Hotels want water, towels and late meals taken to rooms at night without a porter. We build equipment for hotel service firms, who lease it out and repair it on site. We need an indoor delivery robot with one closed bin. Staff load it and enter the room number. It rides the lift, opens for the guest and returns to its dock.

It runs on carpet and tile among guests, children and luggage, so its door must not swing out into the corridor. Drinks will be spilt in the bin. Staff must be able to push the robot away when it has no power. Any loss of power must stop it.

| Need | Target or limit |
|---|---|
| Yearly volume | 1,200 |
| Works cost | 3,000 euros, tooling spread over four years |
| Footprint, height | 560 × 600 mm, 1,050 mm |
| Turning on the spot | inside a 650 mm circle |
| Empty mass | 60 kg |
| Load | 10 kg; a box 220 wide, 250 deep, 280 mm high |
| Top speed | at least 1.2 m/s |
| Ramp, loaded | climb and hold 7 degrees |
| Square door sill | 10 mm |
| Stop from top speed without power | 1 m |
| Side push at 0.9 m height, empty | 80 N without a wheel lifting |
| Door | opens in 4 s; presses a hand with 20 N at most |
| Spill kept in, level floor | 0.5 litre |
| Running time | 8 h at 60 W average |
| Existing dock | two sprung pins, 120 and 144 mm above the floor, 6 A; full in 6 h |
| Emergency stop | at the front, to IEC 60947-5-5 |
| Protection | IP20 |

## Design

**Getting it to move, and to stop**

1. **Two hub motors on an axle through the middle.** At the limits the robot weighs 70 kg loaded. A 7 degree ramp then takes 70 × 9.81 × sin 7° = 84 N, or 3.5 N m at each 165 mm wheel. A hub motor rated at 5 N m does that without a reducer. A geared motor would add a gearbox to pay for and drag when staff push the robot. A steered drive wheel would need a steering motor and gear as well. At 174 rpm the wheels give 1.5 m/s.

2. **Spring-applied brakes.** Each motor has a 4 N m brake that closes when its coil loses power, which covers the 3.5 N m. The pair gives 2 × 4 / 0.0825 = 97 N. A quarter-turn knob at the back lifts both brakes through Bowden cables, with or without power.

**Keeping the tyres down on a sill, and the robot upright**

3. **Sprung drive wheels between four casters.** Front casters on a 10 mm sill raise the axle by about 5 mm. Wheels fixed to the chassis would then spin in the air. So each motor sits in an aluminium slider on two 12 mm rods, with 15 mm of travel each way. Two 2.5 N/mm springs and the unit's own weight put about 150 N on each tyre. If one tyre carries all 300 N, each of its two long ball bushes takes a tilting moment of 300 × 64 / 2 = 9,600 N mm, which is still to be checked against the bush's moment rating.

4. **A fixed sill wheel.** It rides 5 mm clear of the floor, ahead of the casters, and splits a step in two.

5. **An anti-roll bar.** With soft springs alone, a side push is resisted mainly by the casters, and the far ones lift at about 210 × 0.12 / 0.9 = 28 N. A 12.7 mm bar of 42CrMo4 ties the sliders, so a push loads the lower tyre with both springs. The far casters still lift early, but the far tyre stays down until (300 × 0.2 + 210 × 0.12) / 0.9 = about 95 N, at about half a degree of lean. Both wheels can still rise together over a sill.

**A frame with a slot for the scanner**

6. **The scanner looks out through a 25 mm slot.** On top of the robot it would miss luggage. In the slot, 281 mm up, it can use most of its 270 degrees. Four steel posts carry the tower across, and the front two cost narrow shadows.

7. **Plates and pillars.** The base plate is 6.35 mm steel. Deck, body floor, shelf and top plate are 4.76 mm aluminium, joined by turned steel pillars and slotted aluminium uprights. A welded frame needs a jig and straightening, and a casting needs a tool. Laser-cut plates need only a drilling jig, which serves the cost aim.

**A door that stays inside the body**

8. **The door turns sideways between bin and shell.** A hinged leaf would sweep about 250 mm into the corridor. A rising door needs more than 320 mm above the mouth, where there are about 100. The PC panel is part of a cone, 204 mm in radius at its foot and 192 at its head, to follow the tapering body. Steel carriers with flanged rollers run in two acetal arc rails.

9. **Door drive.** A 0.12 N m worm motor turns a 20-tooth pinion on a sector of 380-tooth pitch: 0.12 × 19 = 2.3 N m. Moving an estimated 0.75 kg door with friction of 0.2 takes 0.75 × 9.81 × 0.2 × 0.179 = 0.3 N m, plus the brushes. The current limit holds the torque to 3 N m, or at most 3 / 0.192 = 16 N at the edge. The worm keeps the door shut without power.

**Spills, power and bumps**

10. **The bin drains.** Liquid runs through a perforated mat and a grate into a bonded sump of about 1.3 litres. A lip 8 mm above the sill guards the mouth. Mat and grate lift out through the door.

11. **The pack lies low, mostly ahead of the axle.** 25.9 V × 21 Ah = 544 Wh, or 9 h at 60 W. Two nickel-plated brass contacts at the dock's heights charge it through a fuse and a diode, so they are dead off the dock.

12. **The skirt is the bumper.** It floats on four rubber mounts. Five switches open after 2 mm, and the skirt lands on the base plate's edge after 5.

13. **Base and tower unplug at one place.** One trunk crosses the slot beside a rear post and ends at six couplers on the body floor. Each motor lead makes one bow under the base plate to take up the wheel's travel.

**Making**

- Body shell, base shells, skirt, door frame, door, top cover, diffuser, bin, lip, sump, arc rails and sector: injection moulded. Formed sheet would need its openings trimmed on every piece. Walls are mostly 3 mm, and 4 in the tall body shell so that the melt reaches its top. The tapering flanks serve as draft.
- Plates, trays, liners, bezel, grate and contacts: laser-cut, and drilled or tapped where needed. Both trays share one pattern.
- Guard, bridges, panels and bulkhead: laser-cut and bent steel.
- Pillars and posts: turned. Sliders: milled. Uprights: sawn from stock profile.
- Mat, tapes and pads: die-cut.
- Bought: hub motors with brakes, casters, ball bushes, door motor, rollers, pack, computers, sensors, touchscreen and stop button.

**Assembly and service**

1. Casters, sensors and rubber mounts go under the base plate.
2. Rods, sliders with motors, springs and bridges follow, then the anti-roll bar.
3. Guard, driver, charge panel, computer and boards come next. The pack slides in from the front, and the stop button's panel holds it.
4. Pillars, deck, scanner and base shells close the base.
5. The tower is built from body floor to uprights, bolted to the posts and plugged in. Door motor, bin, door and top plate follow.
6. Skirt, body shell, light, top cover and bezel finish it.

To change the pack, take off the front base shell and the stop panel, then pull the pack forward.

**Check**

- Footprint and height: met, 504 × 532 × 944 mm.
- Turning circle: met, about 571 mm.
- Mass: estimated 52 kg; to be weighed.
- Load and box: met for size. The mouth is 248 mm wide and 315 high above the lip, and the flat floor is about 264 deep for a box 220 wide. The 10 kg is to be tested.
- Speed: met, 1.5 m/s.
- Ramp: met. At 62 kg it takes 74 N, against 121 N from the motors and 97 N from the brakes, and a tyre grip of 74 / 300 = 0.25.
- Sill: to be tested. I estimate 150 N, above the rated 121 N for a moment but below the 242 N peak. In reverse the sill wheel does not help, and the tyres need a grip of about 0.57.
- Stop: 1.5² / (2 × 97 / 62) = 0.72 m, plus 0.15 m if the brakes take 0.1 s to close; to be tested. Down a 7 degree ramp only 97 − 74 = 23 N is left, for over 3 m: there the controller keeps to 0.4 m/s, for about 0.4 m, or 0.8 m at the 70 kg limit.
- Side push: missed as written. The far casters lift at about 28 N. The far drive tyre stays down to about 95 N, and the body leans by about half a degree. I ask the buyer whether the far casters may lift at 80 N if both drive tyres stay down.
- Door: opening time met, 105 degrees at 38 degrees a second = 2.8 s. The current limit allows 16 N on a hand; the knock of the moving door is to be tested.
- Spill: met on the level, with about 1.3 litres of room for 0.5. Braking down a 7 degree ramp leaves an estimated 0.4 litre.
- Running time: met with a new pack, using 88% of its rated energy. A pack that has aged below that must be replaced.
- Dock: heights met. 21 Ah / 6 A = 3.5 h plus the final taper; to be tested.
- Emergency stop: missed in height. The bought button is made to the standard, but it sits 163 mm above the floor, and the trade asks for at least 0.6 m. It must move to the top, ahead of the screen, with longer leads and a coupler of their own; screen and top plate must make room for it.
- IP20: to be tested. The grilles have 6 mm slots, but the wheel openings in the base plate need probing.
- Lift: not shown. The router has Wi-Fi and 4G, but the link to the lift's controls is still to be worked out, and the ride tested.
- Cost: not costed. Gearless wheel motors, laser-cut plates and the sheet-cut bezel and liners serve it; the large moulds weigh against it. Before release, quotes for parts and moulds, with the tooling spread over 4 × 1,200 = 4,800 robots, must show whether 3,000 euros is kept.

Weak spots, which stay open:

- A bump under one tyre takes load off the other, so sills must be crossed square. If the other lifts, one brake is left, with 48 N against the 74 N of a 7 degree ramp. The height of bump that does this has to be worked out, and the anti-roll bar made thinner if ramps have such bumps.
- With the release knob turned, nothing holds the robot on a ramp. A spring-return lever at pushing height must replace the knob, so that letting go sets the brakes; its cables, like the stop button's leads, then cross the slot and must part where base and tower unplug. The model below has none of the changes asked for here; lever, stop button, camera, plugs, the lift link, the height of bump, the quotes and the buyer's answer on the side push hold up its release.
- The drop sensors lead the front casters by only 87 mm, so they back up the map and cameras at low speed. Near stairs the controller keeps to 0.15 m/s, which stops it within about 22 mm: just after a change of direction, casters still turned outward leave only 47 mm in front and 33 behind.
- No sensor looks upward. A camera facing forward from the top, in place of part of the light, must watch for tabletops and held trays, at extra cost. Its window in the diffuser is still to be worked out, and its lead needs a further coupler, as all six are taken.
- Some signal plugs are still alike, so stop button, bumper and brakes must each be tried after wiring. Their plugs must each fit one socket only, which takes new board headers.

design.py (build123d, millimetres) builds the pieces and their assembly, and ends with product, the parts list, where each made piece names the folder of its shop programs. Its other words: bodies: what moves as one, the first standing still; joins: how the copies of a body hold; joints: a tree, each at 0 in the pose drawn; holds_by: the pair that keeps a setting, or hand, or load; flexible: thin and springy; stops: copies that meet at the end of a range; loops: pins that close a linkage; couples: gears, screws, belts and cables; rolls: how it runs on the floor; springs: their two ends; cables: drawn only; order: each copy with the way it comes from, and how far; show: about six seconds of the product at work; along: threaded on before the wire is fixed; carries: the load of its use; yearly: how many are made in a year; spec: the ratings, loads, sizes and flows of such a product; drives: what moves each axis; tools: tool points with their payload. Part 1 of 4:

FILE: design.py
"""Hotel delivery robot: two sprung and braked hub motors, four casters and a sill wheel, a laser slot and one bin behind a door that turns sideways.

The door faces -y and the axle lies along x. Angles round the body count from the door's middle toward +x.
Holes of 3, 4, 5, 6 and 8 in plates are tapped; clearance holes follow ISO 273. Screws and studs in metal carry a locking patch.
"""

import functools
import math

from build123d import *


ON = (Align.CENTER, Align.CENTER, Align.MIN)
UNDER = (Align.CENTER, Align.CENTER, Align.MAX)
FLIP = Rot(180, 0, 0)
TO_FRONT, TO_REAR = Rot(90, 0, 0), Rot(-90, 0, 0)
CLEAR = {3: 3.4, 4: 4.5, 5: 5.5, 6: 6.6}
PITCH = {3: 0.5, 4: 0.7, 5: 0.8, 6: 1, 8: 1}
SINK_M3, SINK_M4 = 6.72, 8.96  # heads of ISO 10642
THIN, SHEET, THICK, PLATE_T = 1.52, 3.04, 4.76, 6.35  # stock sheet
WALL, BODY_WALL = 3, 4  # mouldings and plastic sheet; the tall body needs more for the melt to reach its top
SEAM = 0.4


def pair(x, y):
    return [(-x, y), (x, y)]


def four(x, y, about=(0, 0)):
    return [(about[0] + u, about[1] + v) for u, v in pair(x, -y) + pair(x, y)]


def grid(columns, rows, pitch, about=(0, 0)):
    return [(about[0] + (i - (columns - 1) / 2) * pitch, about[1] + (k - (rows - 1) / 2) * pitch) for k in range(rows) for i in range(columns)]


def round_body(radius, angle):
    return radius * math.sin(math.radians(angle)), -radius * math.cos(math.radians(angle))


# Drive wheels and suspension
TYRE_D, TYRE_W, TRACK = 165, 50, 400
AXLE_Z = TYRE_D / 2
AXLE_D, AXLE_FLAT = 15, 6  # the flat lies this far under the axis
HUB_R, MAGNET_R, STATOR_R = 65, 58, 54
TRAVEL = 15
ROD_X, ROD_Y, ROD_D, ROD_PLAY = 136, 42, 12, 0.01  # h6
BUSH_D, BUSH_L, BUSH_SPAN, BUSH_GROOVE, BUSH_ROOT = 21, 57, 46, 1.3, 20  # long linear ball bush LM12L
CIRCLIP_T = 1.2  # DIN 471
DROOP_D, DROOP_T = 22, 3
BUFFER_D, BUFFER_H, BUFFER_STUD = 20, 40, 12
SLIDER_T, SLIDER_W, LEG_W, LEG_ROOT, BORE_LEAD = 28, 112, 44, 7, 0.3
SLIDER_H = BUSH_SPAN - 2 * BUSH_GROOVE
BUSH_END = (BUSH_L - SLIDER_H) / 2  # stands out of the slider, and centres the spring
LEG_END = 0.5 - AXLE_FLAT  # the cap bears on the shaft, not on the leg
CAP_W, CAP_T, CAP_HOLES = 60, 9.53, four(7, 15)  # its screws are tightened to 3.5 N m
# 2.5 N/mm and 54 N each put 150 N on a tyre. The rest of the weight holds the casters down with 45 N m when loaded, and 32 N m when empty;
# the brakes' 97 N take 31 and 26 N m, on the level or on a ramp.
SPRING_D, SPRING_WIRE, SPRING_COILS, SPRING_FREE = 26, 2.2, 7, 75
SPRING_L = BUFFER_H + TRAVEL - CIRCLIP_T
ROD_L = DROOP_T + TRAVEL + BUSH_END + SLIDER_H + TRAVEL + BUFFER_H
BRIDGE_W, BRIDGE_LEG, BRIDGE_SCREW, BRIDGE_END = 38, 66, 86, 96
END_THREAD, END_DRILL = 14, 19  # depths in rods, pillars and uprights

BRAKE_R, BRAKE_BACK = 40, -46.5  # along the hub's axis, from the tyre's middle
LEVER_R, LEVER_Z, LEVER_SWING, CASING_STOP = 52, -33, 12, 41  # hand release, and the stop of its Bowden cable

# Anti-roll bar
BAR_D, BAR_BEND, BAR_Y, BAR_ARM, BAR_HALF, BAR_END, BAR_LEAD = 12.7, 25, -92, 95, 102, 148, 0.5
CLAMP, CLAMP_SEAT, CLAMP_HOLES = (30, 42, 16), 4, [(0, -13), (0, 13)]  # one half of DIN 3015-1, group 2
CLAMP_X = BAR_HALF - BAR_BEND - CLAMP[0] / 2
COLLAR_D, COLLAR_W, COLLAR_SLIT, COLLAR_SCREW, COLLAR_SEAT, COLLAR_PLAY = 28, 10, 1, 10, 3.5, 0.3
SHOE_T, SHOE_H, SHOE_PIN, SHOE_SLIDE, SHOE_PLAY, SHOE_SCREWS = 15, 32, 16, 8, 0.2, [(0, -25), (0, 25)]
CAP_LOW = AXLE_Z - AXLE_FLAT - CAP_T

# Casters
CASTER_D, CASTER_W, CASTER_H, CASTER_TRAIL, CASTER_PLATE, CASTER_PITCH = 63, 22, 85, 20, 60, 48
CASTERS = pair(130, -168) + pair(143, 157)  # as far out as they can swivel inside the pressed skirt
CASTER_HOLES = four(CASTER_PITCH / 2, CASTER_PITCH / 2)
SILL_Y, SILL_RISE = -216, 5

# Frame, from the floor up
PILLAR_D = 15.875
SPIGOT_D, SPIGOT_L, SPIGOT_PLAY, SPIGOT_LEAD, RELIEF_D, RELIEF_W = 9, 4, 0.03, 0.3, 8.6, 1.1  # on rods and pillars; a rod's hole is reamed H7
PILLAR_HOLE = SPIGOT_D + 0.2
PILLAR_L, POST_L, SHELF_PILLAR_L, UPRIGHT_L = 146, 61, 163, 567
PILLARS, POSTS, SHELF_PILLARS = four(185, 112), four(172, 137), four(188, 92)
UPRIGHT, UPRIGHT_CORE = 20, 4.2  # 20 x 20 profile, slot 6
SIDE_UPRIGHTS, REAR_UPRIGHTS = pair(141, -55), pair(50, 155)
UPRIGHTS = SIDE_UPRIGHTS + REAR_UPRIGHTS
PLATE_LOW = CASTER_H
PLATE_TOP = PLATE_LOW + PLATE_T
DECK_LOW = PLATE_TOP + PILLAR_L
DECK_TOP = DECK_LOW + THICK
FLOOR_LOW = DECK_TOP + POST_L
FLOOR_TOP = FLOOR_LOW + THICK
SHELF_LOW = FLOOR_TOP + SHELF_PILLAR_L
SHELF_TOP = SHELF_LOW + THICK
ROOF_LOW = FLOOR_TOP + UPRIGHT_L
ROOF_TOP = ROOF_LOW + THICK
PLATE_SIZE, DECK_SIZE, FLOOR_SIZE, SHELF_SIZE, ROOF_R = (244, 258), (234, 246), (215, 247), (208, 233), 192
SLIDER_LOW = PLATE_TOP + DROOP_T + TRAVEL + BUSH_END - AXLE_Z
BAR_Z = PLATE_LOW - CLAMP[2]
BAR_DIP = math.degrees(math.asin((BAR_Z - CAP_LOW + SHOE_PIN) / BAR_ARM))
LINER_RISE = 30
LINER_SCREWS = four(100, 185)

# Skin. A size is (half width, half depth) of a softly squared oval; fullness 0.55 would be an ellipse.
BASE_FULL, BODY_FULL = 0.74, 0.77
SKIRT_LOW, SKIRT_TOP, SKIRT_FOOT, SKIRT_RIM, SKIRT_ROUND = 25, 90, (250, 264), (252, 266), 8
BASE_LOW, BASE_FOOT, BASE_HEAD, BASE_SHOULDER, BASE_FLANGE = 92, (246, 258), (242, 254), (17, 19), 46
BASE_TOP = DECK_TOP + LINER_RISE + WALL
BODY_LOW = FLOOR_LOW - WALL
BODY_TOP, BODY_FOOT, BODY_HEAD, BODY_SHOULDER = 923, (220, 252), (200, 210), (18, 23)
BAND_H, BAND_BLEND, BAND_PROUD = 22, 4, 2  # the band round the body's foot
SLOPE = 0.08  # the top falls toward the door; its heights are taken at y = 0
TILT = Rot(math.degrees(math.atan(SLOPE)), 0, 0)
TOP_INSET = 20  # where the white shoulder meets the black top
LEDGE_SIZE, COVER_SEAT, LIGHT_FLANGE = (150, 168), 4.5, 62  # the opening in the ledge, the step under the top cover's rim and the diffuser's flange
NOTCH_LOW, NOTCH_FOOT, NOTCH_HEAD, NOTCH_R, NOTCH_BACK = 502, 155, 160, 42, -110
MOUTH_W, MOUTH_LOW, MOUTH_TOP, MOUTH_R = 124, 522, 845, 36
LIGHT_TOP = 896
BROW_LOW, BROW_FRONT = 908, 90  # the black top runs over the back, between the white shoulders
VENT_D, VENT_HOLES = 3, grid(41, 3, 7, (0, 376))  # the perforated band under the door
DAIS_Y, DAIS_TOP, DAIS_FOOT, DAIS_HEAD = -17, 934, (163, 151), (157, 144)
BEZEL_SIZE, BEZEL_T, TAPE_T, TAPE_W = (154, 141), 2, 1, 12
SCREEN_W, SCREEN_H, SCREEN_Y = 172, 108, -38
SCREEN_FLANGE, SCREEN_CORNER = (208, 144), 5
STOP_Z, STOP_D = 163, 40
SONAR_X, SONAR_Z, SONAR_D = 17.5, 225, 18

# Fixings of the skin
BASE_SCREWS = four(203, 45) + four(75, 210)  # a key reaches them in the laser slot, and each half slides out over the skirt
SKIRT_MOUNTS, MOUNT_D, MOUNT_H, SKIRT_FLANGE, WASHER_T = four(215, 116), 15, 15, 10, 0.8
SHELL_SCREWS = pair(159, -30) + pair(30, 177)
COVER_WELLS = pair(118, -75) + pair(100, 70)
LIGHT_SCREWS = pair(60, -152) + [(0, -163)]
BEZEL_MAGNETS, CATCH_D = four(60, 106), 10  # the bezel lifts off with a suction cup, and bares the top cover's screws
TONGUE, BOND = 10, 0.1
SCREEN_FRAME, SCREEN_WINDOW, SCREEN_T, SCREEN_GASKET = (190, 126), (194, 130), 8, 1.2
PILOT_R, PILOT_PLAY = 5, 0.25  # eight ribs in the window centre the display; the bezel takes up 0.75
PILOTS = four(SCREEN_FRAME[0] / 2 + PILOT_PLAY + PILOT_R, 45) + four(70, SCREEN_FRAME[1] / 2 + PILOT_PLAY + PILOT_R)

# Door mechanism
DOOR_R_LOW, DOOR_R_TOP, DOOR_HALF, DOOR_SWING, DOOR_FLANGE_R, DOOR_GAP = 204, 192, 43, 105, 171, 2
RAIL_R, RAIL_W, RAIL_H, RAIL_FLOOR, RAIL_HALF, GROOVE_W = 179, 23, 10, 3.5, 93, 16.2
RAIL_SCREWS = (-80, -40, 0, 40, 80)
ROLLER_D, ROLLER_FLANGE, ROLLER_ANGLE, ROLLER_RISE = 16, 22, 31, 15
CARRIER_W, CARRIER_HALF, DOOR_SCREWS, DOOR_HOLE, NUT_HOLE = 16, 42, (-38, 0, 38), 3.8, 10
MODULE, PINION_TEETH, SECTOR_TEETH, GEAR_W, BACKLASH = 1, 20, 380, 8, 0.1
PINION_ANGLE, SECTOR_GAPS, SECTOR_INNER = 48, range(-115, 5), 168
PINION_HUB, PINION_L, SET_SCREW_Z = 16, 23, 7
MOTOR_SHAFT, MOTOR_FLAT, MOTOR_HOLES = 6, 2.5, four(16.5, 9, (-8.5, 0))
MOTOR_BRACKET_SCREWS = [(-42, -11), (24, -11)]
HALL_R, HALL_L, MAGNET_D, MAGNET_HOLE = 196.5, 45, 5, 5.15
DOOR_LOW = SHELF_TOP + ROLLER_RISE + SHEET + GEAR_W
DOOR_TOP = ROOF_LOW - ROLLER_RISE - SHEET - 1.5  # the upper rollers only guide, and take up the frame's tolerance in height
MOTOR_SPOT = Pos(*round_body(MODULE * (PINION_TEETH + SECTOR_TEETH) / 2, PINION_ANGLE)) * Rot(0, 0, PINION_ANGLE)
ROLLER_SPOTS = [round_body(RAIL_R, side * ROLLER_ANGLE) for side in (-1, 1)]
HALLS = [round_body(HALL_R, angle) for angle in (0, DOOR_SWING)]
RAIL_HOLES = [round_body(RAIL_R, DOOR_SWING / 2 + angle) for angle in RAIL_SCREWS]
RAIL_BUFFERS = [side * (DOOR_SWING / 2 + ROLLER_ANGLE + 4.4) for side in (-1, 1)]
BUFFER_HOLES = [round_body(RAIL_R, DOOR_SWING / 2 + angle) for angle in RAIL_BUFFERS]

# Bin, inside sizes at its mouth
BIN_W, BIN_H, BIN_Z, BIN_FRONT, BIN_CORNER, BIN_DRAFT = 253, 328, 681.5, -200, 25, 1
BIN_BACK = REAR_UPRIGHTS[0][1] - UPRIGHT / 2 - WALL
BIN_SCREWS = [(x, z) for x, _ in REAR_UPRIGHTS for z in (570, 795)]
BRUSH_L, BRUSH_Y, BRUSH_LEAN = 270, -143.8, 2.6
BIN_FLOOR = BIN_Z - BIN_H / 2
LIP_R, LIP_W, LIP_TOP = 197, 20, MOUTH_LOW + 8
MAT_W, MAT_BACK, MAT_T = 196, 124, 2
# Spills drain through mat and grate into a sump inside the door's sweep. It keeps 1.3 litres, 0.95 while braking at 1.2 m/s2, and 0.4 if that is down 7 degrees.
SUMP, SUMP_Y, SUMP_CORNER, SUMP_WALL = (164, 256, 37), -26, 30, 2.5
SUMP_FLANGE, DRAIN_RIM = 14, 4  # beyond the sump's wall: its flange, and the opening in the bin's floor
DRAIN_D, DRAIN_HOLES = 12, grid(7, 11, 20, (0, SUMP_Y - 10))
SUMP_FEET, SUMP_FOOT_D, SUMP_FOOT_T = pair(50, -128), 20, 3

# Electrical units
BATTERY, BATTERY_Y, PAD_T, PAD_FITTED = (180, 160, 100), -45, 5, 3.5
PAD, PAD_Z = (40, 24), 26
BATTERY_OUTLETS = [(-76, -70), (-56, -70)]  # XT60, and the socket of the power button
BATTERY_STOPS = pair(60, BATTERY_Y + BATTERY[1] / 2 + 4.05)
GUARD_W, GUARD_FOOT = 120, 22
GUARD_LEG = BATTERY[0] / 2 + 0.5 + SHEET / 2
GUARD_H = BATTERY[2] + PAD_FITTED + SHEET
GUARD_SCREWS = four(24, GUARD_LEG + 15)
LEAD_SLOT, LEAD_BOW = 22, (70, 55, 55)  # a motor lead's slot in the base plate, and the corner of its bow under the plate
GUARD_NOTCH = (BATTERY_Y + (GUARD_W + LEAD_SLOT) / 2, 16, 4)  # width, height and corner of the cuts that keep the guard's feet off that slot
ROUTER, ROUTER_Y, ROUTER_SCREWS = (92, 70, 24), -30, pair(52, 0)
CONVERTER, CONVERTER_AT, CONVERTER_SCREWS = (54, 50, 30), (-136, -132), pair(32, 0)
DRIVER, COMPUTER, STACK_Y, STACK_SCREWS = (130, 96, 31), (130, 96, 35), 109, four(70, 35)
TRAY, TRAY_Y, TRAY_RISE, TRAY_POSTS = (224, 116), 118, 40, pair(104, 68) + pair(55, 167)
TRAY_LOWS = [PLATE_TOP + TRAY_RISE, PLATE_TOP + 2 * TRAY_RISE + SHEET]
BOARD, BOARD_CORNER, BOARD_T, BOARD_RISE, BOARD_HOLES = (104, 84), 3, 1.6, 8, four(47, 37)
POWER_AT = (-56, TRAY_Y, TRAY_LOWS[1] + SHEET + BOARD_RISE)
CONTROL_AT = (56, TRAY_Y, POWER_AT[2])
DOOR_BOARD_AT = (-50, -40, FLOOR_TOP + BOARD_RISE)
SCREEN_BOARD_AT = (0, 72, ROOF_TOP + BOARD_RISE)
POWER_PLUGS = {"battery": (-31, -33), "driver": (-31, 33), "charge": (2, 35), "converter": (-3, -35), "stop": (19, -36), "router": (33, -36),
               "link": (46, 0), "computer": (21, 36), "trunk": (35, 36), "right brake": (22, -11), "left brake": (30, -11)}
CONTROL_PLUGS = {"link": (-46, 0), "inertial": (-31, -36), "sonar": (-13, -36), "bumper": (8, -36), "drop": (28, -36), "rear bumper": (38, -6),
                 "trunk": (-32, 36), "rear drop": (-16, 36), "release": (0, 36), "computer": (16, 36), "driver": (32, 36)}
DOOR_PLUGS = {"supply": (-32, 36), "bus": (-14, 36), "screen": (10, 36), "light": (28, 36), "shut": (-26, -36), "motor": (0, -36), "open": (26, -36)}
FAN, FAN_T, FAN_Y, FAN_SCREWS = 60, 15, 192, four(25, 25)
FRONT_PANEL_Y, FRONT_PANEL_W, FRONT_PANEL_H, FRONT_PANEL_HEEL, FRONT_PANEL_SCREWS = -227.5, 60, 96, 42, pair(19, 56)  # the stop button stands 6 proud, for a stroke of 5
FRONT_PANEL_FOOT = BATTERY_Y - BATTERY[1] / 2 - PAD_FITTED - FRONT_PANEL_Y
REAR_PANEL_Y, REAR_PANEL_W, REAR_PANEL_H, REAR_PANEL_FOOT, REAR_PANEL_SCREWS = 246, 124, 130, 23, pair(52, 16.5)
CONTACT_BLOCK, CONTACT_Z, CONTACT_SIZE, CONTACT_PITCH, CONTACT_SCREW_X, BLOCK_SCREW_X = (100, 46, 8), 132, (76, 12), 24, 26, 44
BUTTON_X, BUTTON_Z, BUTTON_D = -20, 195, 19
RELEASE_X, RELEASE_D, RELEASE_TURN, RELEASE_FLANGE, RELEASE_SCREWS = 26, 36, 90, 4, pair(26, 0)
RELEASE_OUTLETS = {"left": (20, 13, -24), "right": (-20, -13, -24)}
SCANNER_Y, SCANNER_D, SCANNER_SCREWS = -175, 54, four(22, 22)
CAMERA, CAMERA_Y, CAMERA_SCREWS = (70, 20, 16), 226, pair(28, 0)
SENSOR_H, SENSOR_SCREWS = 10, pair(11, 0)
INERTIAL_SCREWS = pair(20, 0)
SPEAKERS, SPEAKER_SCREWS = pair(85, 75), four(21, 21)
AERIALS = pair(90, 112)
GROMMET_HOLE, TRUNK_HOLE = 20, 30  # the trunk's leads pass with their plugs on
TRUNK, RISER, MOTOR_WAYS = (-128, 152), (0, 154), pair(92, 88)
BULKHEAD_AT, BULKHEAD_W, BULKHEAD_H, BULKHEAD_LEG, BULKHEAD_FOOT = (-134, 104), 40, 85, 74, 18
BULKHEAD_SCREWS = [(0, side * (BULKHEAD_LEG + 11)) for side in (-1, 1)]
KEYSTONE = (19.4, 14.8)  # panel cut-out of a keystone module
COUPLER_SPOTS = dict(zip(("front camera", "supply", "network", "wifi", "mobile", "rear camera"), grid(1, 6, 21)))
SONAR_PLUG, SONAR_PLUG_AT, SONAR_PLUG_SCREWS = (18, 24, 10), (43, -175), pair(14, 0)
SCANNER_WAY = (15, -105)  # 40 or more is free in front of each RJ45 socket
LOOM_Z, LOOM_CLIP, RISER_CLIP = DECK_LOW - 4, (56, 5), (17, 16)
INERTIAL_WAY = (CONTROL_AT[0] + CONTROL_PLUGS["inertial"][0], CONTROL_AT[1] + CONTROL_PLUGS["inertial"][1])
DROP_SPOTS = [Pos(-100, -235), Pos(100, -235), Pos(48, 210)]
# Each bumper switch is set to its rib with a 1.5 feeler, and opens after 2. The skirt lands on the base plate's edge after 5, with 2.5 of overtravel left.
SWITCH_INSET, PLUNGER_TIP, SWITCH_GAP, SWITCH_SETTING = 18, 15, 1.5, 4


# ---------------------------------------------------------------- Outer forms

def oval(size, fullness, z=0.0, inset=0.0, slope=0.0, y=0.0):
    """A softly squared oval of four Bezier quarters, level or on the slope of the top."""
    a, b = size[0] - inset, size[1] - inset
    poles, quarters = [(1, 0), (1, fullness), (fullness, 1), (0, 1)], []
    for _ in range(4):
        quarters.append(Edge.make_bezier(*[Vector(a * u, y + b * v, z + slope * (y + b * v)) for u, v in poles]))
        poles = [(-v, u) for u, v in poles]
    return Wire(quarters)


def skin(*runs):
    """One solid through runs of ovals: smooth within a run, straight if the run has only two."""
    faces = [face for run in runs for face in Shell.make_loft(run, len(run) == 2).faces()]
    return Solid(Shell([Face(runs[0][0]), *faces, Face(runs[-1][-1])])).fix()


def shoulder(size, fullness, top, radii, depth, slope=0.0, way=1):
    """Ovals over a quarter ellipse, from the side wall to the flat end."""
    wide, high = radii
    return [oval(size, fullness, top + way * ((high - depth) * math.sin(t) - high), wide - (wide - depth) * math.cos(t), slope)
            for t in (math.radians(a) for a in range(0, 91, 18))]


@functools.cache
def body_form(depth=0.0):
    """The body, or what lies deeper than depth under its skin."""
    top = shoulder(BODY_HEAD, BODY_FULL, BODY_TOP, BODY_SHOULDER, depth, SLOPE)
    wall = [oval(BODY_FOOT, BODY_FULL, BODY_LOW + rise, depth + inset) for rise, inset in ((-bool(depth), 0), (BAND_H, 0.5), (BAND_H + BAND_BLEND, BAND_PROUD))]
    return skin(*zip(wall, wall[1:] + top[:1]), top)


@functools.cache
def base_form(depth=0.0):
    top = shoulder(BASE_HEAD, BASE_FULL, BASE_TOP, BASE_SHOULDER, depth)
    return skin([oval(BASE_FOOT, BASE_FULL, BASE_LOW - bool(depth), depth), top[0]], top)


@functools.cache
def skirt_form(depth=0.0):
    foot = shoulder(SKIRT_FOOT, BASE_FULL, SKIRT_LOW, (SKIRT_ROUND, SKIRT_ROUND), depth, way=-1)
    return skin([oval(SKIRT_RIM, BASE_FULL, SKIRT_TOP + bool(depth), depth), foot[0]], foot)


def ledge_form(depth=0.0):
    """The sunk ledge in the body's top, and the step on which the top cover's rim rests."""
    seat, inset = BODY_TOP - WALL - depth, TOP_INSET - depth
    steps = [oval(BODY_HEAD, BODY_FULL, ROOF_TOP + WALL - depth, inset + COVER_SEAT + 1.3), oval(BODY_HEAD, BODY_FULL, seat, inset + COVER_SEAT, SLOPE),
             oval(BODY_HEAD, BODY_FULL, seat, inset + 0.1, SLOPE), oval(BODY_HEAD, BODY_FULL, BODY_TOP + 2, inset, SLOPE)]
    return skin(*zip(steps, steps[1:]))


def dais_form(depth=0.0):
    """The raised seat of the bezel, or the room under it."""
    top = DAIS_TOP - depth - (BEZEL_T + TAPE_T) * bool(depth)
    return skin([oval(DAIS_FOOT, BODY_FULL, BODY_TOP - 1 - depth, depth / 2, SLOPE, DAIS_Y), oval(DAIS_HEAD, BODY_FULL, top, depth / 3, SLOPE, DAIS_Y)])


def door_cone(offset=0.0):
    """The cone that the door's face sweeps, carried on past both its ends."""
    lean, past = (DOOR_R_LOW - DOOR_R_TOP) / (DOOR_TOP - DOOR_LOW), 60
    return Solid.make_cone(DOOR_R_LOW + offset + lean * past, DOOR_R_TOP + offset - lean * past, DOOR_TOP - DOOR_LOW + 2 * past,
                           Plane((0, 0, DOOR_LOW - past), x_dir=(1, 0, 0)))


def taper(spot, low, top, r_low, r_top):
    """An upright drafted boss or well."""
    return Solid.make_cone(r_low, r_top, top - low, Plane((*spot, low)))


def frame_line(foot, head, low, top, r_low, r_top, form):
    """A rounded outline, its half width foot below and head above, laid from the front on a form."""
    corners = [(foot - r_low, low + r_low, r_low), (head - r_top, top - r_top, r_top), (r_top - head, top - r_top, r_top), (r_low - foot, low + r_low, r_low)]
    arcs = [[(x + r * math.cos(t), z + r * math.sin(t)) for t in (math.radians(90 * (k - 1 + i / 6)) for i in range(7))] for k, (x, z, r) in enumerate(corners)]
    edges = []
    for arc, following in zip(arcs, arcs[1:] + arcs[:1]):
        (x0, z0), (x1, z1) = arc[-1], following[0]
        for run in (arc, [(x0 + (x1 - x0) * i / 12, z0 + (z1 - z0) * i / 12) for i in range(13)]):
            points = [form.find_intersection_points(Axis((x + 1e-4, -400, z), (0, 1, 0)))[0][0] for x, z in run]
            edges.append(Edge.make_spline(points, parameters=list(range(len(points)))))
    return Wire(edges)


def notch_line(grow, depth, top, sill=0.0):
    return frame_line(NOTCH_FOOT + grow, NOTCH_HEAD + grow, NOTCH_LOW - grow - sill, top, NOTCH_R + grow, 3, body_form(depth))


def mouth_line(offset, grow=0.0, sill=0.0):
    return frame_line(MOUTH_W + grow, MOUTH_W + grow, MOUTH_LOW - grow - sill, MOUTH_TOP + grow, MOUTH_R + grow, 8 + grow, door_cone(offset))


def edge_spots(inset, share, size=PLATE_SIZE):
    """A front and a rear pair of places inside an oval's edge, a share of the way from its end to its flank; -y of each points outward."""
    quarter = oval(size, BASE_FULL, inset=inset).edges().sort_by(lambda e: e.center().Y - e.center().X)[0]
    at, along = quarter.position_at(share), quarter.tangent_at(share)
    turn = round(math.degrees(math.atan(along.Y / along.X)))
    return [Rot(0, 0, end) * Pos(side * round(at.X), round(at.Y)) * Rot(0, 0, side * turn) for end in (0, 180) for side in (-1, 1)]


BUMPER_SPOTS = [*edge_spots(SWITCH_INSET, 0.54)[:2], edge_spots(SWITCH_INSET, 0.125)[1], *edge_spots(SWITCH_INSET, 0.22)[2:]]
RIM_STOPS = edge_spots(9, 0.35, BASE_FOOT) + edge_spots(9, 0.76, BASE_FOOT)  # screw heads behind the base shells' lower rim


# ---------------------------------------------------------------- Mouldings

def brow_seat(depth=0.0):
    """The notch in the body's rear shoulder for the top cover, grown by depth."""
    half, low, top = NOTCH_HEAD + depth, BROW_LOW - SEAM - depth, DAIS_TOP + 20
    with BuildPart() as seat:
        with BuildSketch(Plane.XZ.offset(-BROW_FRONT)):
            Polygon((-half, low), (half, low), (half + 0.8, top), (-half - 0.8, top), align=None)
        extrude(amount=-BODY_HEAD[1])
    return seat.part


def vent_holes():
    return Plane.XZ.offset(BODY_HEAD[1]) * holes(VENT_D, VENT_HOLES)


def make_body_shell():
    with BuildPart() as shell:
        add(body_form())
        add(body_form(BODY_WALL) - ledge_form(WALL) - brow_seat(WALL), mode=Mode.SUBTRACT)
        add(ledge_form(), mode=Mode.SUBTRACT)
        add(brow_seat(), mode=Mode.SUBTRACT)
        extrude(Face(oval(LEDGE_SIZE, BODY_FULL, ROOF_TOP - 1)), WALL + 2, (0, 0, 1), mode=Mode.SUBTRACT)
        lean = (NOTCH_HEAD - NOTCH_FOOT) / (ROOF_TOP - NOTCH_LOW - NOTCH_R)
        foot, head = NOTCH_FOOT - lean * NOTCH_R, NOTCH_HEAD + lean * (DAIS_TOP - ROOF_TOP)
        with BuildSketch(Plane.XZ.offset(-NOTCH_BACK)) as notch:  # for door frame, light and brow
            Polygon((-foot, NOTCH_LOW), (foot, NOTCH_LOW), (head, DAIS_TOP), (-head, DAIS_TOP), align=None)
            fillet(notch.vertices().group_by(Axis.Y)[0], NOTCH_R)
        extrude(amount=BODY_FOOT[1], mode=Mode.SUBTRACT)
        with Locations(*[(x, y, ROOF_TOP) for x, y in SHELL_SCREWS]):
            Cylinder(CLEAR[4] / 2, 3 * WALL, mode=Mode.SUBTRACT)
        extrude(vent_holes(), BODY_FOOT[1] - BODY_HEAD[1], (0, -1, 0), mode=Mode.SUBTRACT)
    return shell.part


def frame_section():
    """A narrow land flush with the body, reveals that slope in to the door, and a tongue bonded behind the shell."""
    top, bond = ROOF_TOP - SEAM, BODY_WALL + BOND
    tongue, mouth = notch_line(TONGUE, bond, top), mouth_line(DOOR_GAP + 2.5)
    front = [notch_line(-SEAM, bond, top - 0.5), notch_line(-SEAM - 0.1, 0, top - 0.6), notch_line(-7.5, 0, top - 7.5)]
    back = [notch_line(TONGUE - 0.2, bond + 2, top), notch_line(-2.7, bond + 2, top - 2.7), notch_line(-3, 2.3, top - 3),
            notch_line(-7, 2.3, top - 7, 1.6), mouth_line(DOOR_GAP, 0.3, 1.6)]
    return tongue, front, mouth, back


def make_door_frame():
    tongue, front, mouth, back = frame_section()
    section = [tongue, *front, mouth, *back[::-1]]
    with BuildPart() as frame:
        add(Solid(Shell([face for a, b in zip(section, section[1:] + section[:1]) for face in Shell.make_loft([a, b], True).faces()])).fix())
    return frame.part


def screen_window():
    """The opening for the display, less the round ribs that lead it in and centre it before its tape touches."""
    rib = turned((0, -2 * WALL), (PILOT_R, -2 * WALL), (PILOT_R, 1), (PILOT_R - 1.5, 3), (0, 3))
    with BuildPart() as window:
        with BuildSketch(Plane((0, SCREEN_Y, LIGHT_TOP))):
            RectangleRounded(*SCREEN_WINDOW, 3)
        extrude(amount=60)
        with Locations(*[place.position for place in level(1 - TAPE_T - WALL, PILOTS, on=SCREEN_PLACE)]):
            add(rib, mode=Mode.SUBTRACT)
    return window.part


def make_top_cover():
    with BuildPart() as cover:
        extrude(Face(oval(BODY_HEAD, BODY_FULL, LIGHT_TOP, TOP_INSET + SEAM)), 60, (0, 0, 1))
        with Locations((0, NOTCH_BACK - SEAM, LIGHT_TOP)):  # the brow over the light
            Box(2 * (NOTCH_HEAD - SEAM), BODY_HEAD[1], 60, align=(Align.CENTER, Align.MAX, Align.MIN))
        with Locations((0, BROW_FRONT, BROW_LOW)):  # the rear brow
            Box(2 * (NOTCH_HEAD - SEAM), BODY_HEAD[1], 60, align=(Align.CENTER, Align.MIN, Align.MIN))
        add(body_form(), mode=Mode.INTERSECT)
        add(body_form(WALL), mode=Mode.SUBTRACT)
        add(dais_form())
        add(dais_form(WALL), mode=Mode.SUBTRACT)
        add([taper(spot, ROOF_TOP, DAIS_TOP + SLOPE * spot[1] - 1.5, 8, 9) for spot in COVER_WELLS])
        add(skin([oval(BEZEL_SIZE, BODY_FULL, z, -gap, SLOPE, DAIS_Y) for z, gap in ((DAIS_TOP - BEZEL_T - TAPE_T, 0.3), (DAIS_TOP + 3, 0.6))]), mode=Mode.SUBTRACT)
        add([taper(spot, ROOF_TOP + WALL, DAIS_TOP + 10, 5.8, 7) for spot in COVER_WELLS], mode=Mode.SUBTRACT)
        with Locations(*[(x, y, ROOF_TOP) for x, y in COVER_WELLS]):
            Cylinder(CLEAR[4] / 2, 3 * WALL, mode=Mode.SUBTRACT)
        with Locations(*CATCHES):
            Cone(CATCH_D / 2 + 0.1, CATCH_D / 2 + 0.5, 2 * TAPE_T, mode=Mode.SUBTRACT)  # seats of the bezel's magnets
        add(screen_window(), mode=Mode.SUBTRACT)
    return cover.part


def make_diffuser():
    top = LIGHT_TOP - 0.2
    with BuildPart() as diffuser:
        add(skin([oval(BODY_HEAD, BODY_FULL, ROOF_TOP), oval(BODY_HEAD, BODY_FULL, top, 1.5)]))
        add(skin([oval(BODY_HEAD, BODY_FULL, ROOF_TOP + WALL, 3.6), oval(BODY_HEAD, BODY_FULL, top + 1, 3.3)]), mode=Mode.SUBTRACT)
        extrude(Face(oval(BODY_HEAD, BODY_FULL, ROOF_TOP - 1, LIGHT_FLANGE)), WALL + 2, (0, 0, 1), mode=Mode.SUBTRACT)
        with BuildSketch(Plane((0, NOTCH_BACK - 20, ROOF_TOP - 1))):
            Rectangle(2 * (NOTCH_HEAD - SEAM), BODY_HEAD[1], align=(Align.CENTER, Align.MAX))
        extrude(amount=20, taper=1, mode=Mode.INTERSECT)
        with Locations(*[(x, y, ROOF_TOP) for x, y in LIGHT_SCREWS]):
            Cylinder(CLEAR[3] / 2, 3 * WALL, mode=Mode.SUBTRACT)
    return diffuser.part


def base_opening(gap=0.0):
    """The opening in the base's top, with a way for the posts as a half slides out."""
    with BuildSketch() as opening:
        add(Face(oval(BASE_HEAD, BASE_FULL, inset=BASE_FLANGE + gap)))
        x, y = POSTS[-1]
        with Locations(*pair(x, 0)):
            SlotCenterToCenter(2 * y, 28 - 2 * gap, 90)
    return opening.sketch


def base_half(side, openings):
    """The front (-1) or rear (1) half of the base; its flange lies on four standoffs."""
    with BuildPart() as half:
        add(base_form())
        add(base_form(WALL), mode=Mode.SUBTRACT)
        extrude(Pos(0, 0, BASE_TOP - 2 * WALL) * base_opening(), 3 * WALL, (0, 0, 1), mode=Mode.SUBTRACT)
        with Locations(*[(x, y, BASE_TOP) for x, y in BASE_SCREWS]):
            CounterSinkHole(CLEAR[4] / 2, SINK_M4 / 2, 2 * WALL, 90)
        split(bisect_by=Plane((0, side * SEAM / 2, 0), z_dir=(0, side, 0)))
        extrude(openings, 20, (0, side, 0), mode=Mode.SUBTRACT)
    return half.part


def front_openings():
    with BuildSketch(Plane.XZ.offset(BASE_HEAD[1] - 10)) as openings:
        with Locations((0, STOP_Z)):
            Circle(STOP_D / 2 + 1)
        with Locations(*pair(SONAR_X, SONAR_Z)):
            Circle(SONAR_D / 2)
    return openings.sketch


def rear_openings():
    with BuildSketch(Plane.XZ.offset(10 - BASE_HEAD[1])) as openings:  # charge contacts, power button and brake release
        with Locations((0, CONTACT_Z)):
            RectangleRounded(CONTACT_BLOCK[0] + 2, CONTACT_BLOCK[1] + 2, 6)
        with Locations((BUTTON_X, BUTTON_Z)):
            Circle(13)
        with Locations((RELEASE_X, BUTTON_Z)):
            Circle(RELEASE_D / 2 + 4)
    return openings.sketch


def make_front_base_shell():
    return base_half(-1, front_openings())


def make_rear_base_shell():
    return base_half(1, rear_openings())


def skirt_towers(depth=0.0):
    return [taper(spot, SKIRT_LOW + 1 - depth, PLATE_LOW - MOUNT_H - depth, 13 - depth, 10 - depth) for spot in SKIRT_MOUNTS]


def make_skirt():
    """The bumper: it hangs on four rubber mounts, and five ribs reach the bumper switches."""
    with BuildPart() as ribs:
        for spot in BUMPER_SPOTS:
            for z, thick, gap in ((SKIRT_LOW, 3, SWITCH_GAP - 0.6), (PLATE_LOW - 2.5, 1.8, SWITCH_GAP + 0.1)):
                with BuildSketch(Plane(spot * Pos(0, -PLUNGER_TIP - gap, z))):
                    Rectangle(thick, 20, align=(Align.CENTER, Align.MAX))
            loft()
    with BuildPart() as skirt:
        add(skirt_form())
        add(skirt_form(WALL) - ribs.part, mode=Mode.SUBTRACT)
        with BuildSketch(Plane.XY.offset(SKIRT_LOW - 1)):
            add(Face(oval(SKIRT_FOOT, BASE_FULL, inset=SKIRT_FLANGE)))
            with Locations(*SKIRT_MOUNTS):
                Circle(19, mode=Mode.SUBTRACT)
        extrude(amount=WALL + 2, mode=Mode.SUBTRACT)
        add(skirt_towers())
        add(skirt_towers(WALL), mode=Mode.SUBTRACT)
        with Locations(*[(x, y, PLATE_LOW - MOUNT_H) for x, y in SKIRT_MOUNTS]):
            Cylinder(CLEAR[5] / 2, 3 * WALL, mode=Mode.SUBTRACT)  # wide for M4, so that the skirt can be centred on the base plate
    return skirt.part


def make_door():
    """Part of a cone, with a drafted flange at each end for the carriers."""
    high, rise = DOOR_TOP - DOOR_LOW, math.tan(math.radians(1))

    def flange(radius):
        return WALL + rise * (radius - RAIL_R - 4)

    with BuildPart() as door:
        with BuildSketch(Plane.XZ.rotated((0, 0, -90 - DOOR_HALF))) as section:
            low, top = DOOR_R_LOW - WALL, DOOR_R_TOP - WALL
            Polygon((DOOR_FLANGE_R, 0), (DOOR_R_LOW, 0), (DOOR_R_TOP, high), (DOOR_FLANGE_R, high), (DOOR_FLANGE_R, high - flange(DOOR_FLANGE_R)),
                    (top, high - flange(top)), (low, flange(low)), (DOOR_FLANGE_R, flange(DOOR_FLANGE_R)), align=None)
            fillet(section.vertices().filter_by(lambda v: min(abs(v.X - low), abs(v.X - top)) < 0.01), 1.5)
        revolve(axis=Axis.Z, revolution_arc=2 * DOOR_HALF)
        with Locations(*[round_body(RAIL_R, angle) for angle in DOOR_SCREWS]):
            Hole(DOOR_HOLE / 2)
        with Locations(*[(x, y, high) for x, y in ROLLER_SPOTS]):
            Cylinder(NUT_HOLE / 2, 3 * WALL, mode=Mode.SUBTRACT)  # lock nuts of the upper rollers
        with Locations(HALLS[0]):
            Cylinder(MAGNET_HOLE / 2, 3 * WALL, mode=Mode.SUBTRACT)  # magnet for the end switches
    return door.part


def bin_form(wall):
    """The bin's room, grown by wall."""
    with BuildPart() as form:
        with BuildSketch(Plane((0, BIN_FRONT, BIN_Z), (1, 0, 0), (0, 1, 0))):
            RectangleRounded(BIN_W + 2 * wall, BIN_H + 2 * wall, BIN_CORNER + wall)
        extrude(amount=BIN_BACK + wall - BIN_FRONT, taper=BIN_DRAFT)
        fillet(form.faces().sort_by(Axis.Y)[-1].edges(), 17 + wall)
    return form.part


def sump_outline(grow):
    with BuildSketch() as outline:
        with Locations((0, SUMP_Y)):
            RectangleRounded(SUMP[0] + 2 * grow, SUMP[1] + 2 * grow, SUMP_CORNER + grow)
    return outline.sketch


def drain_opening(depth):
    """The drafted opening for the grate, from above the bin's floor downward."""
    with BuildPart() as opening:
        extrude(Pos(0, 0, BIN_FLOOR + 3 * WALL) * sump_outline(DRAIN_RIM), depth, (0, 0, -1), taper=-BIN_DRAFT)
    return opening.part


def make_bin():
    with BuildPart() as tub:
        add(bin_form(WALL))
        add(door_cone(-2 * WALL), mode=Mode.INTERSECT)
        add(bin_form(0), mode=Mode.SUBTRACT)
        add(drain_opening(5 * WALL), mode=Mode.SUBTRACT)
        with Locations(*[Pos(x, BIN_BACK, z) * TO_FRONT for x, z in BIN_SCREWS]):
            Cylinder(CLEAR[5] / 2, 3 * WALL, mode=Mode.SUBTRACT)
    return tub.part


def lip_form(depth=0.0):
    """A ramp along the bin's mouth, or the room under it."""
    toe, rim, low, top = LIP_R - LIP_W + depth, LIP_R - depth, BIN_FLOOR - 1, LIP_TOP - 1.5 * depth
    with BuildPart() as form:
        with BuildSketch(Plane.XZ.rotated((0, 0, -90 - DOOR_HALF))):
            Polygon((toe, low), (rim, low), (rim - 0.3, top), (rim - 2, top), (toe + 0.2, BIN_FLOOR + MAT_T + 1 - depth / 2), align=None)
        revolve(axis=Axis.Z, revolution_arc=2 * DOOR_HALF)
    return form.part


def make_bin_lip():
    """Bonded across the mouth: it turns spills back to the grate, keeps the mat and the load off the door, and leads small goods over the sill."""
    with BuildPart() as lip:
        add(lip_form())
        add(lip_form(WALL), mode=Mode.SUBTRACT)
        add(bin_form(-BOND), mode=Mode.INTERSECT)
    return lip.part


def sump_form(depth=0.0):
    with BuildPart() as form:
        extrude(sump_outline(-depth), SUMP[2] - depth, (0, 0, -1), taper=2)
        fillet(form.faces().sort_by(Axis.Z)[0].edges(), 8 - depth)
    return form.part


def make_sump():
    """Its flange is bonded under the bin's floor and carries the grate; with mat and grate out, it is wiped through the door."""
    with BuildPart() as sump:
        extrude(sump_outline(SUMP_FLANGE), -SUMP_WALL)
        add(sump_form())
        add(sump_form(SUMP_WALL), mode=Mode.SUBTRACT)
        fillet(sump.faces().filter_by(Plane.XY).sort_by(Axis.Z)[-2].inner_wires()[0].edges(), 1)
    return sump.part


def make_arc_rail():
    lean = 0.15  # draft
    with BuildPart() as rail:
        with BuildSketch(Plane.XZ.rotated((0, 0, -90 - RAIL_HALF))) as section:
            side, groove = RAIL_W / 2, GROOVE_W / 2
            with Locations((RAIL_R, 0)):  # the outer lip is lower, so that a roller's flange runs on the inner one alone
                Polygon((-side, 0), (side, 0), (side - lean, RAIL_H - 0.5), (groove + lean, RAIL_H - 0.5), (groove, RAIL_FLOOR),
                        (-groove, RAIL_FLOOR), (-groove - lean, RAIL_H), (lean - side, RAIL_H), align=None)
            fillet(section.vertices().filter_by(lambda v: abs(v.Y - RAIL_FLOOR) < 0.01), 1)
        revolve(axis=Axis.Z, revolution_arc=2 * RAIL_HALF)
        with Locations(*[(*round_body(RAIL_R, angle), RAIL_FLOOR) for angle in RAIL_SCREWS]):
            CounterSinkHole(CLEAR[3] / 2, SINK_M3 / 2, counter_sink_angle=90)
        with Locations(*[round_body(RAIL_R, angle) for angle in RAIL_BUFFERS]):
            Hole(CLEAR[3] / 2)
    return rail.part


# ---------------------------------------------------------------- Plates and bent sheet

def holes(d, spots):
    with BuildSketch() as pattern:
        with Locations(*spots):
            Circle(d / 2)
    return pattern.sketch


def grille(d, spots):
    """Slots of 6 within a circle."""
    with BuildSketch() as slots:
        for y in range(-18, 19, 12):
            with Locations(*[(u, v + y) for u, v in spots]):
                SlotOverall(round(2 * math.sqrt(d * d / 4 - y * y)), 6)
    return slots.sketch


def screw_spots(*jobs):
    return [tuple(place.position)[:2] for job in jobs for place in SCREWS[job][1]]


def make_base_plate():
    with BuildPart() as plate:
        with BuildSketch():
            add(Face(oval(PLATE_SIZE, BASE_FULL)))
            end = TRACK / 2 + TYRE_W / 2 + 4
            for start, width, corner in ((end - TYRE_W - 8, TYRE_D + 12, 10), (TRACK / 2 + BRAKE_BACK - 2.5, 2 * LEVER_R + 20, 4),
                                         (ROD_X - SLIDER_T / 2 - 5, CAP_W + 3, 4), (75, LEAD_SLOT, 4)):  # wheel, brake, slider, motor lead
                with PolarLocations(start, 2):
                    RectangleRounded(end - start, width, corner, align=(Align.MIN, Align.CENTER), mode=Mode.SUBTRACT)
            with Locations(*BUMPER_SPOTS):
                SlotCenterToCenter(SWITCH_SETTING, 7, 90, mode=Mode.SUBTRACT)
            sensors = BUMPER_SPOTS + DROP_SPOTS
            add([holes(6, screw_spots("casters", "bar clamps", "bridge feet", "front panel", "rim stops")),
                 holes(SPIGOT_D, four(ROD_X, ROD_Y)),
                 holes(PILLAR_HOLE, PILLARS),
                 holes(4, TRAY_POSTS + BATTERY_STOPS + SKIRT_MOUNTS + screw_spots("guard", "converter", "driver", "fan", "rear panel")),
                 holes(3, [spot * Pos(*hole) for spot in sensors for hole in SENSOR_SCREWS]),
                 holes(7, DROP_SPOTS),
                 holes(GROMMET_HOLE, MOTOR_WAYS),
                 grille(FAN - 3, [(0, FAN_Y)])], mode=Mode.SUBTRACT)
        extrude(amount=PLATE_T)
    return plate.part


def make_deck():
    with BuildPart() as deck:
        with BuildSketch():
            add(Face(oval(DECK_SIZE, BASE_FULL)))
            add([holes(PILLAR_HOLE, PILLARS + POSTS),
                 holes(CLEAR[3], [(x, y + SCANNER_Y) for x, y in SCANNER_SCREWS]),
                 holes(4, LINER_SCREWS + BASE_SCREWS),
                 holes(3, screw_spots("inertial", "sonar plug")),
                 holes(TRUNK_HOLE, [TRUNK]),
                 holes(GROMMET_HOLE, [SCANNER_WAY, INERTIAL_WAY])], mode=Mode.SUBTRACT)
        extrude(amount=THICK)
    return deck.part


def make_lower_liner():
    with BuildPart() as liner:
        with BuildSketch():
            add(base_opening(SEAM))
            add([holes(PILLAR_D + 1, POSTS), holes(CLEAR[4], LINER_SCREWS), holes(SCANNER_D + 4, [(0, SCANNER_Y)]), holes(TRUNK_HOLE, [TRUNK])], mode=Mode.SUBTRACT)
        extrude(amount=WALL)
    return liner.part


def make_upper_liner():
    with BuildPart() as liner:
        with BuildSketch():
            add(Face(oval(FLOOR_SIZE, BODY_FULL)))
            add([holes(PILLAR_D + 1, POSTS), holes(15, UPRIGHTS + SHELF_PILLARS), holes(CLEAR[4], LINER_SCREWS), holes(TRUNK_HOLE + 7, [TRUNK]),
                 holes(CLEAR[4], four(*BOARD_HOLES[-1], DOOR_BOARD_AT)), grille(46, SPEAKERS)], mode=Mode.SUBTRACT)
            with Locations((0, -CAMERA_Y), (0, CAMERA_Y)):
                RectangleRounded(CAMERA[0] + 2, CAMERA[1] + 2, 3, mode=Mode.SUBTRACT)
        extrude(amount=WALL)
    return liner.part


def make_body_floor():
    with BuildPart() as floor:
        with BuildSketch():
            add(Face(oval(FLOOR_SIZE, BODY_FULL)))
            add([holes(PILLAR_HOLE, POSTS + SHELF_PILLARS),
                 holes(CLEAR[5], UPRIGHTS),
                 holes(4, LINER_SCREWS + screw_spots("bulkhead")),
                 holes(3, four(*BOARD_HOLES[-1], DOOR_BOARD_AT) + [spot for speaker in SPEAKERS for spot in four(*SPEAKER_SCREWS[-1], speaker)]),
                 holes(CLEAR[3], four(CAMERA_SCREWS[1][0], CAMERA_Y)),
                 holes(14, [(0, -CAMERA_Y), (0, CAMERA_Y)]),
                 holes(46, SPEAKERS),
                 holes(TRUNK_HOLE, [TRUNK])], mode=Mode.SUBTRACT)
        extrude(amount=THICK)
    return floor.part

def make_shelf():
    with BuildPart() as shelf:
        with BuildSketch():
            add(Face(oval(SHELF_SIZE, BODY_FULL)))
            with Locations(*UPRIGHTS):
                RectangleRounded(UPRIGHT + 0.6, UPRIGHT + 0.6, 1, mode=Mode.SUBTRACT)
            with Locations(*[MOTOR_SPOT * Pos(*spot) for spot in MOTOR_BRACKET_SCREWS]):
                SlotCenterToCenter(2, 4.8, 90, mode=Mode.SUBTRACT)  # the gear mesh is set here
            add([holes(PILLAR_HOLE, SHELF_PILLARS),
                 holes(7.5, POSTS),  # a driver reaches the posts' screws
                 holes(3, RAIL_HOLES + BUFFER_HOLES),
                 holes(8, HALLS),  # M8 x 1
                 holes(7.5, [MOTOR_SPOT * Pos(*spot) for spot in MOTOR_HOLES if spot[0] < 0]),
                 holes(GROMMET_HOLE, [RISER])], mode=Mode.SUBTRACT)
            with Locations(MOTOR_SPOT * Pos(3, 0)):
                RectangleRounded(19, 26, 4, mode=Mode.SUBTRACT)
        extrude(amount=THICK)
    return shelf.part


def make_top_plate():
    with BuildPart() as plate:
        with BuildSketch():
            Circle(ROOF_R)
            with Locations((0, -60)):
                RectangleRounded(100, 130, 20, mode=Mode.SUBTRACT)
            add([holes(CLEAR[5], UPRIGHTS),
                 holes(4, SHELL_SCREWS + COVER_WELLS),
                 holes(3, RAIL_HOLES + LIGHT_SCREWS + four(*BOARD_HOLES[-1], SCREEN_BOARD_AT)),
                 holes(GROMMET_HOLE, [RISER])], mode=Mode.SUBTRACT)
        extrude(amount=THICK)
    return plate.part


def make_tray():
    """Carries the computer below and the two boards above; both have all the holes."""
    with BuildPart() as tray:
        with BuildSketch():
            RectangleRounded(*TRAY, 6)
            with Locations(*pair(36, 0)):
                RectangleRounded(36, 56, 8, mode=Mode.SUBTRACT)  # air
            add([holes(CLEAR[4], [(x, y - TRAY_Y) for x, y in TRAY_POSTS]),
                 holes(3, [(x, y + STACK_Y - TRAY_Y) for x, y in STACK_SCREWS]),
                 holes(3, [(x + at[0], y) for at in (POWER_AT, CONTROL_AT) for x, y in BOARD_HOLES])], mode=Mode.SUBTRACT)
        extrude(amount=SHEET)
    return tray.part


def make_axle_cap():
    with BuildPart() as cap:
        with BuildSketch():
            RectangleRounded(SLIDER_T + 4, CAP_W, 3)
            add([holes(CLEAR[6], CAP_HOLES), holes(4, SHOE_SCREWS)], mode=Mode.SUBTRACT)
        extrude(amount=CAP_T)
    return cap.part


def make_bar_shoe():
    """It hangs under the axle cap, which lies at y = 0; an end of the anti-roll bar slides in its slot."""
    with BuildPart() as shoe:
        with BuildSketch():
            RectangleRounded(CAP_W, SHOE_H, 1.5, align=(Align.CENTER, Align.MAX))
            with Locations(*pair(CAP_HOLES[-1][1], 0)):
                RectangleRounded(11, 14, 1, mode=Mode.SUBTRACT)  # heads of the cap's screws
            with Locations((0, -SHOE_PIN)):
                SlotCenterToCenter(SHOE_SLIDE, BAR_D + SHOE_PLAY, mode=Mode.SUBTRACT)
        extrude(amount=SHOE_T)
        with Locations(*[Pos(x, 0, SHOE_T / 2) * TO_REAR for _, x in SHOE_SCREWS]):
            Hole(CLEAR[4] / 2)
    return shoe.part


def make_door_carrier():
    with BuildPart() as carrier:
        with BuildSketch():
            SlotArc(Edge.make_three_point_arc(*[round_body(RAIL_R, angle) for angle in (-CARRIER_HALF, 0, CARRIER_HALF)]), CARRIER_W)
            add([holes(3, [round_body(RAIL_R, angle) for angle in DOOR_SCREWS]), holes(4, ROLLER_SPOTS)], mode=Mode.SUBTRACT)
        extrude(amount=SHEET)
    return carrier.part


def make_motor_bracket():
    with BuildPart() as bracket:
        with BuildSketch():
            with Locations((-9, -1)):
                RectangleRounded(82, 38, 4)
            add([holes(CLEAR[3], MOTOR_HOLES), holes(11, [(0, 0)]), holes(4, MOTOR_BRACKET_SCREWS)], mode=Mode.SUBTRACT)
        extrude(amount=THICK)
    return bracket.part


def make_contact_carrier():
    with BuildPart() as block:
        with BuildSketch():
            RectangleRounded(*CONTACT_BLOCK[:2], 5)
            add([holes(CLEAR[3], four(CONTACT_SCREW_X, CONTACT_PITCH / 2)), holes(3, pair(BLOCK_SCREW_X, 0))], mode=Mode.SUBTRACT)
        extrude(amount=CONTACT_BLOCK[2])
    return block.part


def make_charge_contact():
    with BuildPart() as contact:
        with BuildSketch():
            SlotOverall(*CONTACT_SIZE)
        extrude(amount=SHEET)
        with Locations(*[(x, y, SHEET) for x, y in pair(CONTACT_SCREW_X, 0)]):
            CounterSinkHole(CLEAR[3] / 2, SINK_M3 / 2, counter_sink_angle=90)
    return contact.part


def make_screen_bezel():
    with BuildPart() as bezel:
        with BuildSketch():
            add(Face(oval(BEZEL_SIZE, BODY_FULL)))
            with Locations((0, SCREEN_Y - DAIS_Y)):
                RectangleRounded(SCREEN_FLANGE[0] + 2 * SEAM, SCREEN_FLANGE[1] + 2 * SEAM, SCREEN_CORNER + SEAM, mode=Mode.SUBTRACT)
        extrude(amount=BEZEL_T)
    return bezel.part


def make_screen_tape():
    """One-sided foam tape that cushions the bezel."""
    with BuildPart() as tape:
        with BuildSketch():
            add(Face(oval(BEZEL_SIZE, BODY_FULL, inset=1)))
            add(Face(oval(BEZEL_SIZE, BODY_FULL, inset=1 + TAPE_W)), mode=Mode.SUBTRACT)
        extrude(amount=TAPE_T)
    return tape.part


def make_flange_tape():
    """Two-sided closed-cell tape that bonds the screen's flange to the top cover, and shuts the window against spills."""
    with BuildPart() as tape:
        with BuildSketch():
            RectangleRounded(*SCREEN_FLANGE, SCREEN_CORNER)
            RectangleRounded(*SCREEN_WINDOW, 3, mode=Mode.SUBTRACT)
        extrude(amount=TAPE_T)
    return tape.part


def make_bin_mat():
    with BuildPart() as mat:
        with BuildSketch():
            with Locations((0, MAT_BACK)):
                RectangleRounded(MAT_W, 2 * LIP_R, 20, align=(Align.CENTER, Align.MAX))
            Circle(LIP_R - LIP_W - 0.5, mode=Mode.INTERSECT)
            add(holes(DRAIN_D, DRAIN_HOLES), mode=Mode.SUBTRACT)
        extrude(amount=MAT_T)
    return mat.part


def make_grate():
    """It lies flush in the bin's floor, under the mat."""
    with BuildPart() as grate:
        with BuildSketch():
            add(sump_outline(DRAIN_RIM - 0.5))
            add([holes(DRAIN_D, DRAIN_HOLES), holes(24, [(0, SUMP_Y + SUMP[1] / 2 - 16)])], mode=Mode.SUBTRACT)  # a finger lifts it by the large hole
        extrude(amount=SHEET)
    return grate.part


def make_battery_pad():
    with BuildPart() as pad:
        with BuildSketch():
            RectangleRounded(*PAD, 5)
        extrude(amount=PAD_T)
    return pad.part


def make_droop_washer():
    with BuildPart() as washer:
        Cylinder(DROOP_D / 2, DROOP_T, align=ON)
        Hole(ROD_D / 2 - 0.2)
    return washer.part


def hat_line(leg, end, high, t):
    """The middle of the sheet, as (y, z), of a hat section."""
    return [(-end, t / 2), (-leg, t / 2), (-leg, high - t / 2), (leg, high - t / 2), (leg, t / 2), (end, t / 2)]


def angle_line(foot, high, t):
    return [(foot, t / 2), (t / 2, t / 2), (t / 2, high)]


FRONT_PANEL_LINE = [(FRONT_PANEL_FOOT - THICK / 2, FRONT_PANEL_HEEL), *angle_line(FRONT_PANEL_FOOT - THICK / 2, FRONT_PANEL_H, THICK)]
REAR_PANEL_LINE = angle_line(REAR_PANEL_FOOT, REAR_PANEL_H, SHEET)
BRIDGE_LINE = hat_line(BRIDGE_LEG, BRIDGE_END, ROD_L + SHEET, SHEET)
GUARD_LINE = hat_line(GUARD_LEG, GUARD_LEG + GUARD_FOOT, GUARD_H, SHEET)
BULKHEAD_LINE = hat_line(BULKHEAD_LEG, BULKHEAD_LEG + BULKHEAD_FOOT, BULKHEAD_H, THIN)


def folded(line, width, t):
    """A strip bent along a line, with an inside radius of one thickness."""
    with BuildPart() as strip:
        with BuildLine(Plane.YZ) as path:
            FilletPolyline(*line, radius=1.5 * t)
        with BuildSketch(Plane((0, *line[0]), (1, 0, 0), Vector(0, *line[1]) - Vector(0, *line[0]))):
            Rectangle(width, t)
        sweep(path=path.wire())
    return strip.part


def make_bridge():
    with BuildPart() as bridge:
        add(folded(BRIDGE_LINE, BRIDGE_W, SHEET))
        with Locations(*[(0, side * y) for y in (ROD_Y, BRIDGE_SCREW) for side in (-1, 1)]):
            Hole(CLEAR[6] / 2)
        Hole(CLEAR[6] / 2)  # bump buffer
    return bridge.part


def make_battery_guard():
    """A tunnel: the battery slides out forward. Its feet are notched at both ends, so that they clear the rising motor leads either way round."""
    wide, high, corner = GUARD_NOTCH
    with BuildPart() as guard:
        add(folded(GUARD_LINE, GUARD_W, SHEET))
        with BuildSketch(Plane.XZ):
            with Locations(*pair(GUARD_W / 2, 0)):
                RectangleRounded(2 * wide, 2 * high, corner)
        extrude(amount=GUARD_LEG + GUARD_FOOT, both=True, mode=Mode.SUBTRACT)
        with Locations(*GUARD_SCREWS):
            Hole(CLEAR[4] / 2)
        with Locations(*[(ROUTER_Y - BATTERY_Y, x) for x, _ in ROUTER_SCREWS]):
            Hole(1.5)
    return guard.part


def make_bulkhead():
    """It stands over the trunk on the body floor: every lead between base and tower is unplugged here."""
    with BuildPart() as bulkhead:
        add(folded(BULKHEAD_LINE, BULKHEAD_W, THIN))
        with Locations(*BULKHEAD_SCREWS):
            Hole(CLEAR[4] / 2)
        with Locations(*level(BULKHEAD_H, COUPLER_SPOTS.values())):
            Box(*KEYSTONE, 3 * THIN, mode=Mode.SUBTRACT)
    return bulkhead.part


def make_front_panel():
    """A channel: its tall leg carries the stop button, and its heel holds the battery in."""
    with BuildPart() as panel:
        add(folded(FRONT_PANEL_LINE, FRONT_PANEL_W, THICK))
        with Locations(*FRONT_PANEL_SCREWS):
            Hole(CLEAR[6] / 2)
        with Locations(Pos(0, 0, STOP_Z - PLATE_TOP) * TO_FRONT):
            Hole(22.3 / 2)  # IEC 60947-5-1 panel hole
    return panel.part


def make_rear_panel():
    with BuildPart() as panel:
        add(folded(REAR_PANEL_LINE, REAR_PANEL_W, SHEET))
        with Locations(*REAR_PANEL_SCREWS):
            Hole(CLEAR[4] / 2)
        with BuildSketch(Plane.XZ):
            with Locations((0, CONTACT_Z - PLATE_TOP)):
                RectangleRounded(2 * CONTACT_SCREW_X + 16, CONTACT_PITCH + 16, 3)  # clear of the live nuts
            add([holes(CLEAR[3], pair(BLOCK_SCREW_X, CONTACT_Z - PLATE_TOP)), holes(BUTTON_D + 0.2, [(-BUTTON_X, BUTTON_Z - PLATE_TOP)]),
                 holes(RELEASE_D + 2, [(-RELEASE_X, BUTTON_Z - PLATE_TOP)]), holes(4, [(x - RELEASE_X, BUTTON_Z - PLATE_TOP) for x, _ in RELEASE_SCREWS])])
        extrude(amount=-SHEET, mode=Mode.SUBTRACT)
    return panel.part


# ---------------------------------------------------------------- Machined pieces

def tapped_bar(d, length, head=SPIGOT_L):
    """A round bar with M6 in both ends, and a spigot at its foot and at its head; length is between the shoulders."""
    with BuildPart() as bar:
        Cylinder(d / 2, length, align=ON)
        chamfer(bar.edges().filter_by(GeomType.CIRCLE), SPIGOT_LEAD)
        for shoulder_place, spigot, end in ((FLIP, SPIGOT_L, 0), (Pos(0, 0, length), head, -1)):
            with Locations(shoulder_place * Pos(0, 0, spigot)):
                if spigot:
                    Cylinder(RELIEF_D / 2, spigot, align=UNDER)
                    Cylinder((SPIGOT_D - SPIGOT_PLAY) / 2, spigot - RELIEF_W, align=UNDER)
                    chamfer(bar.edges().group_by(Axis.Z)[end], SPIGOT_LEAD)
                Cylinder(3, END_THREAD, align=UNDER, mode=Mode.SUBTRACT)
                Cylinder(2.5, END_DRILL, align=UNDER, mode=Mode.SUBTRACT)
    return bar.part


def make_chassis_pillar():
    return tapped_bar(PILLAR_D, PILLAR_L)


def make_slot_post():
    return tapped_bar(PILLAR_D, POST_L)
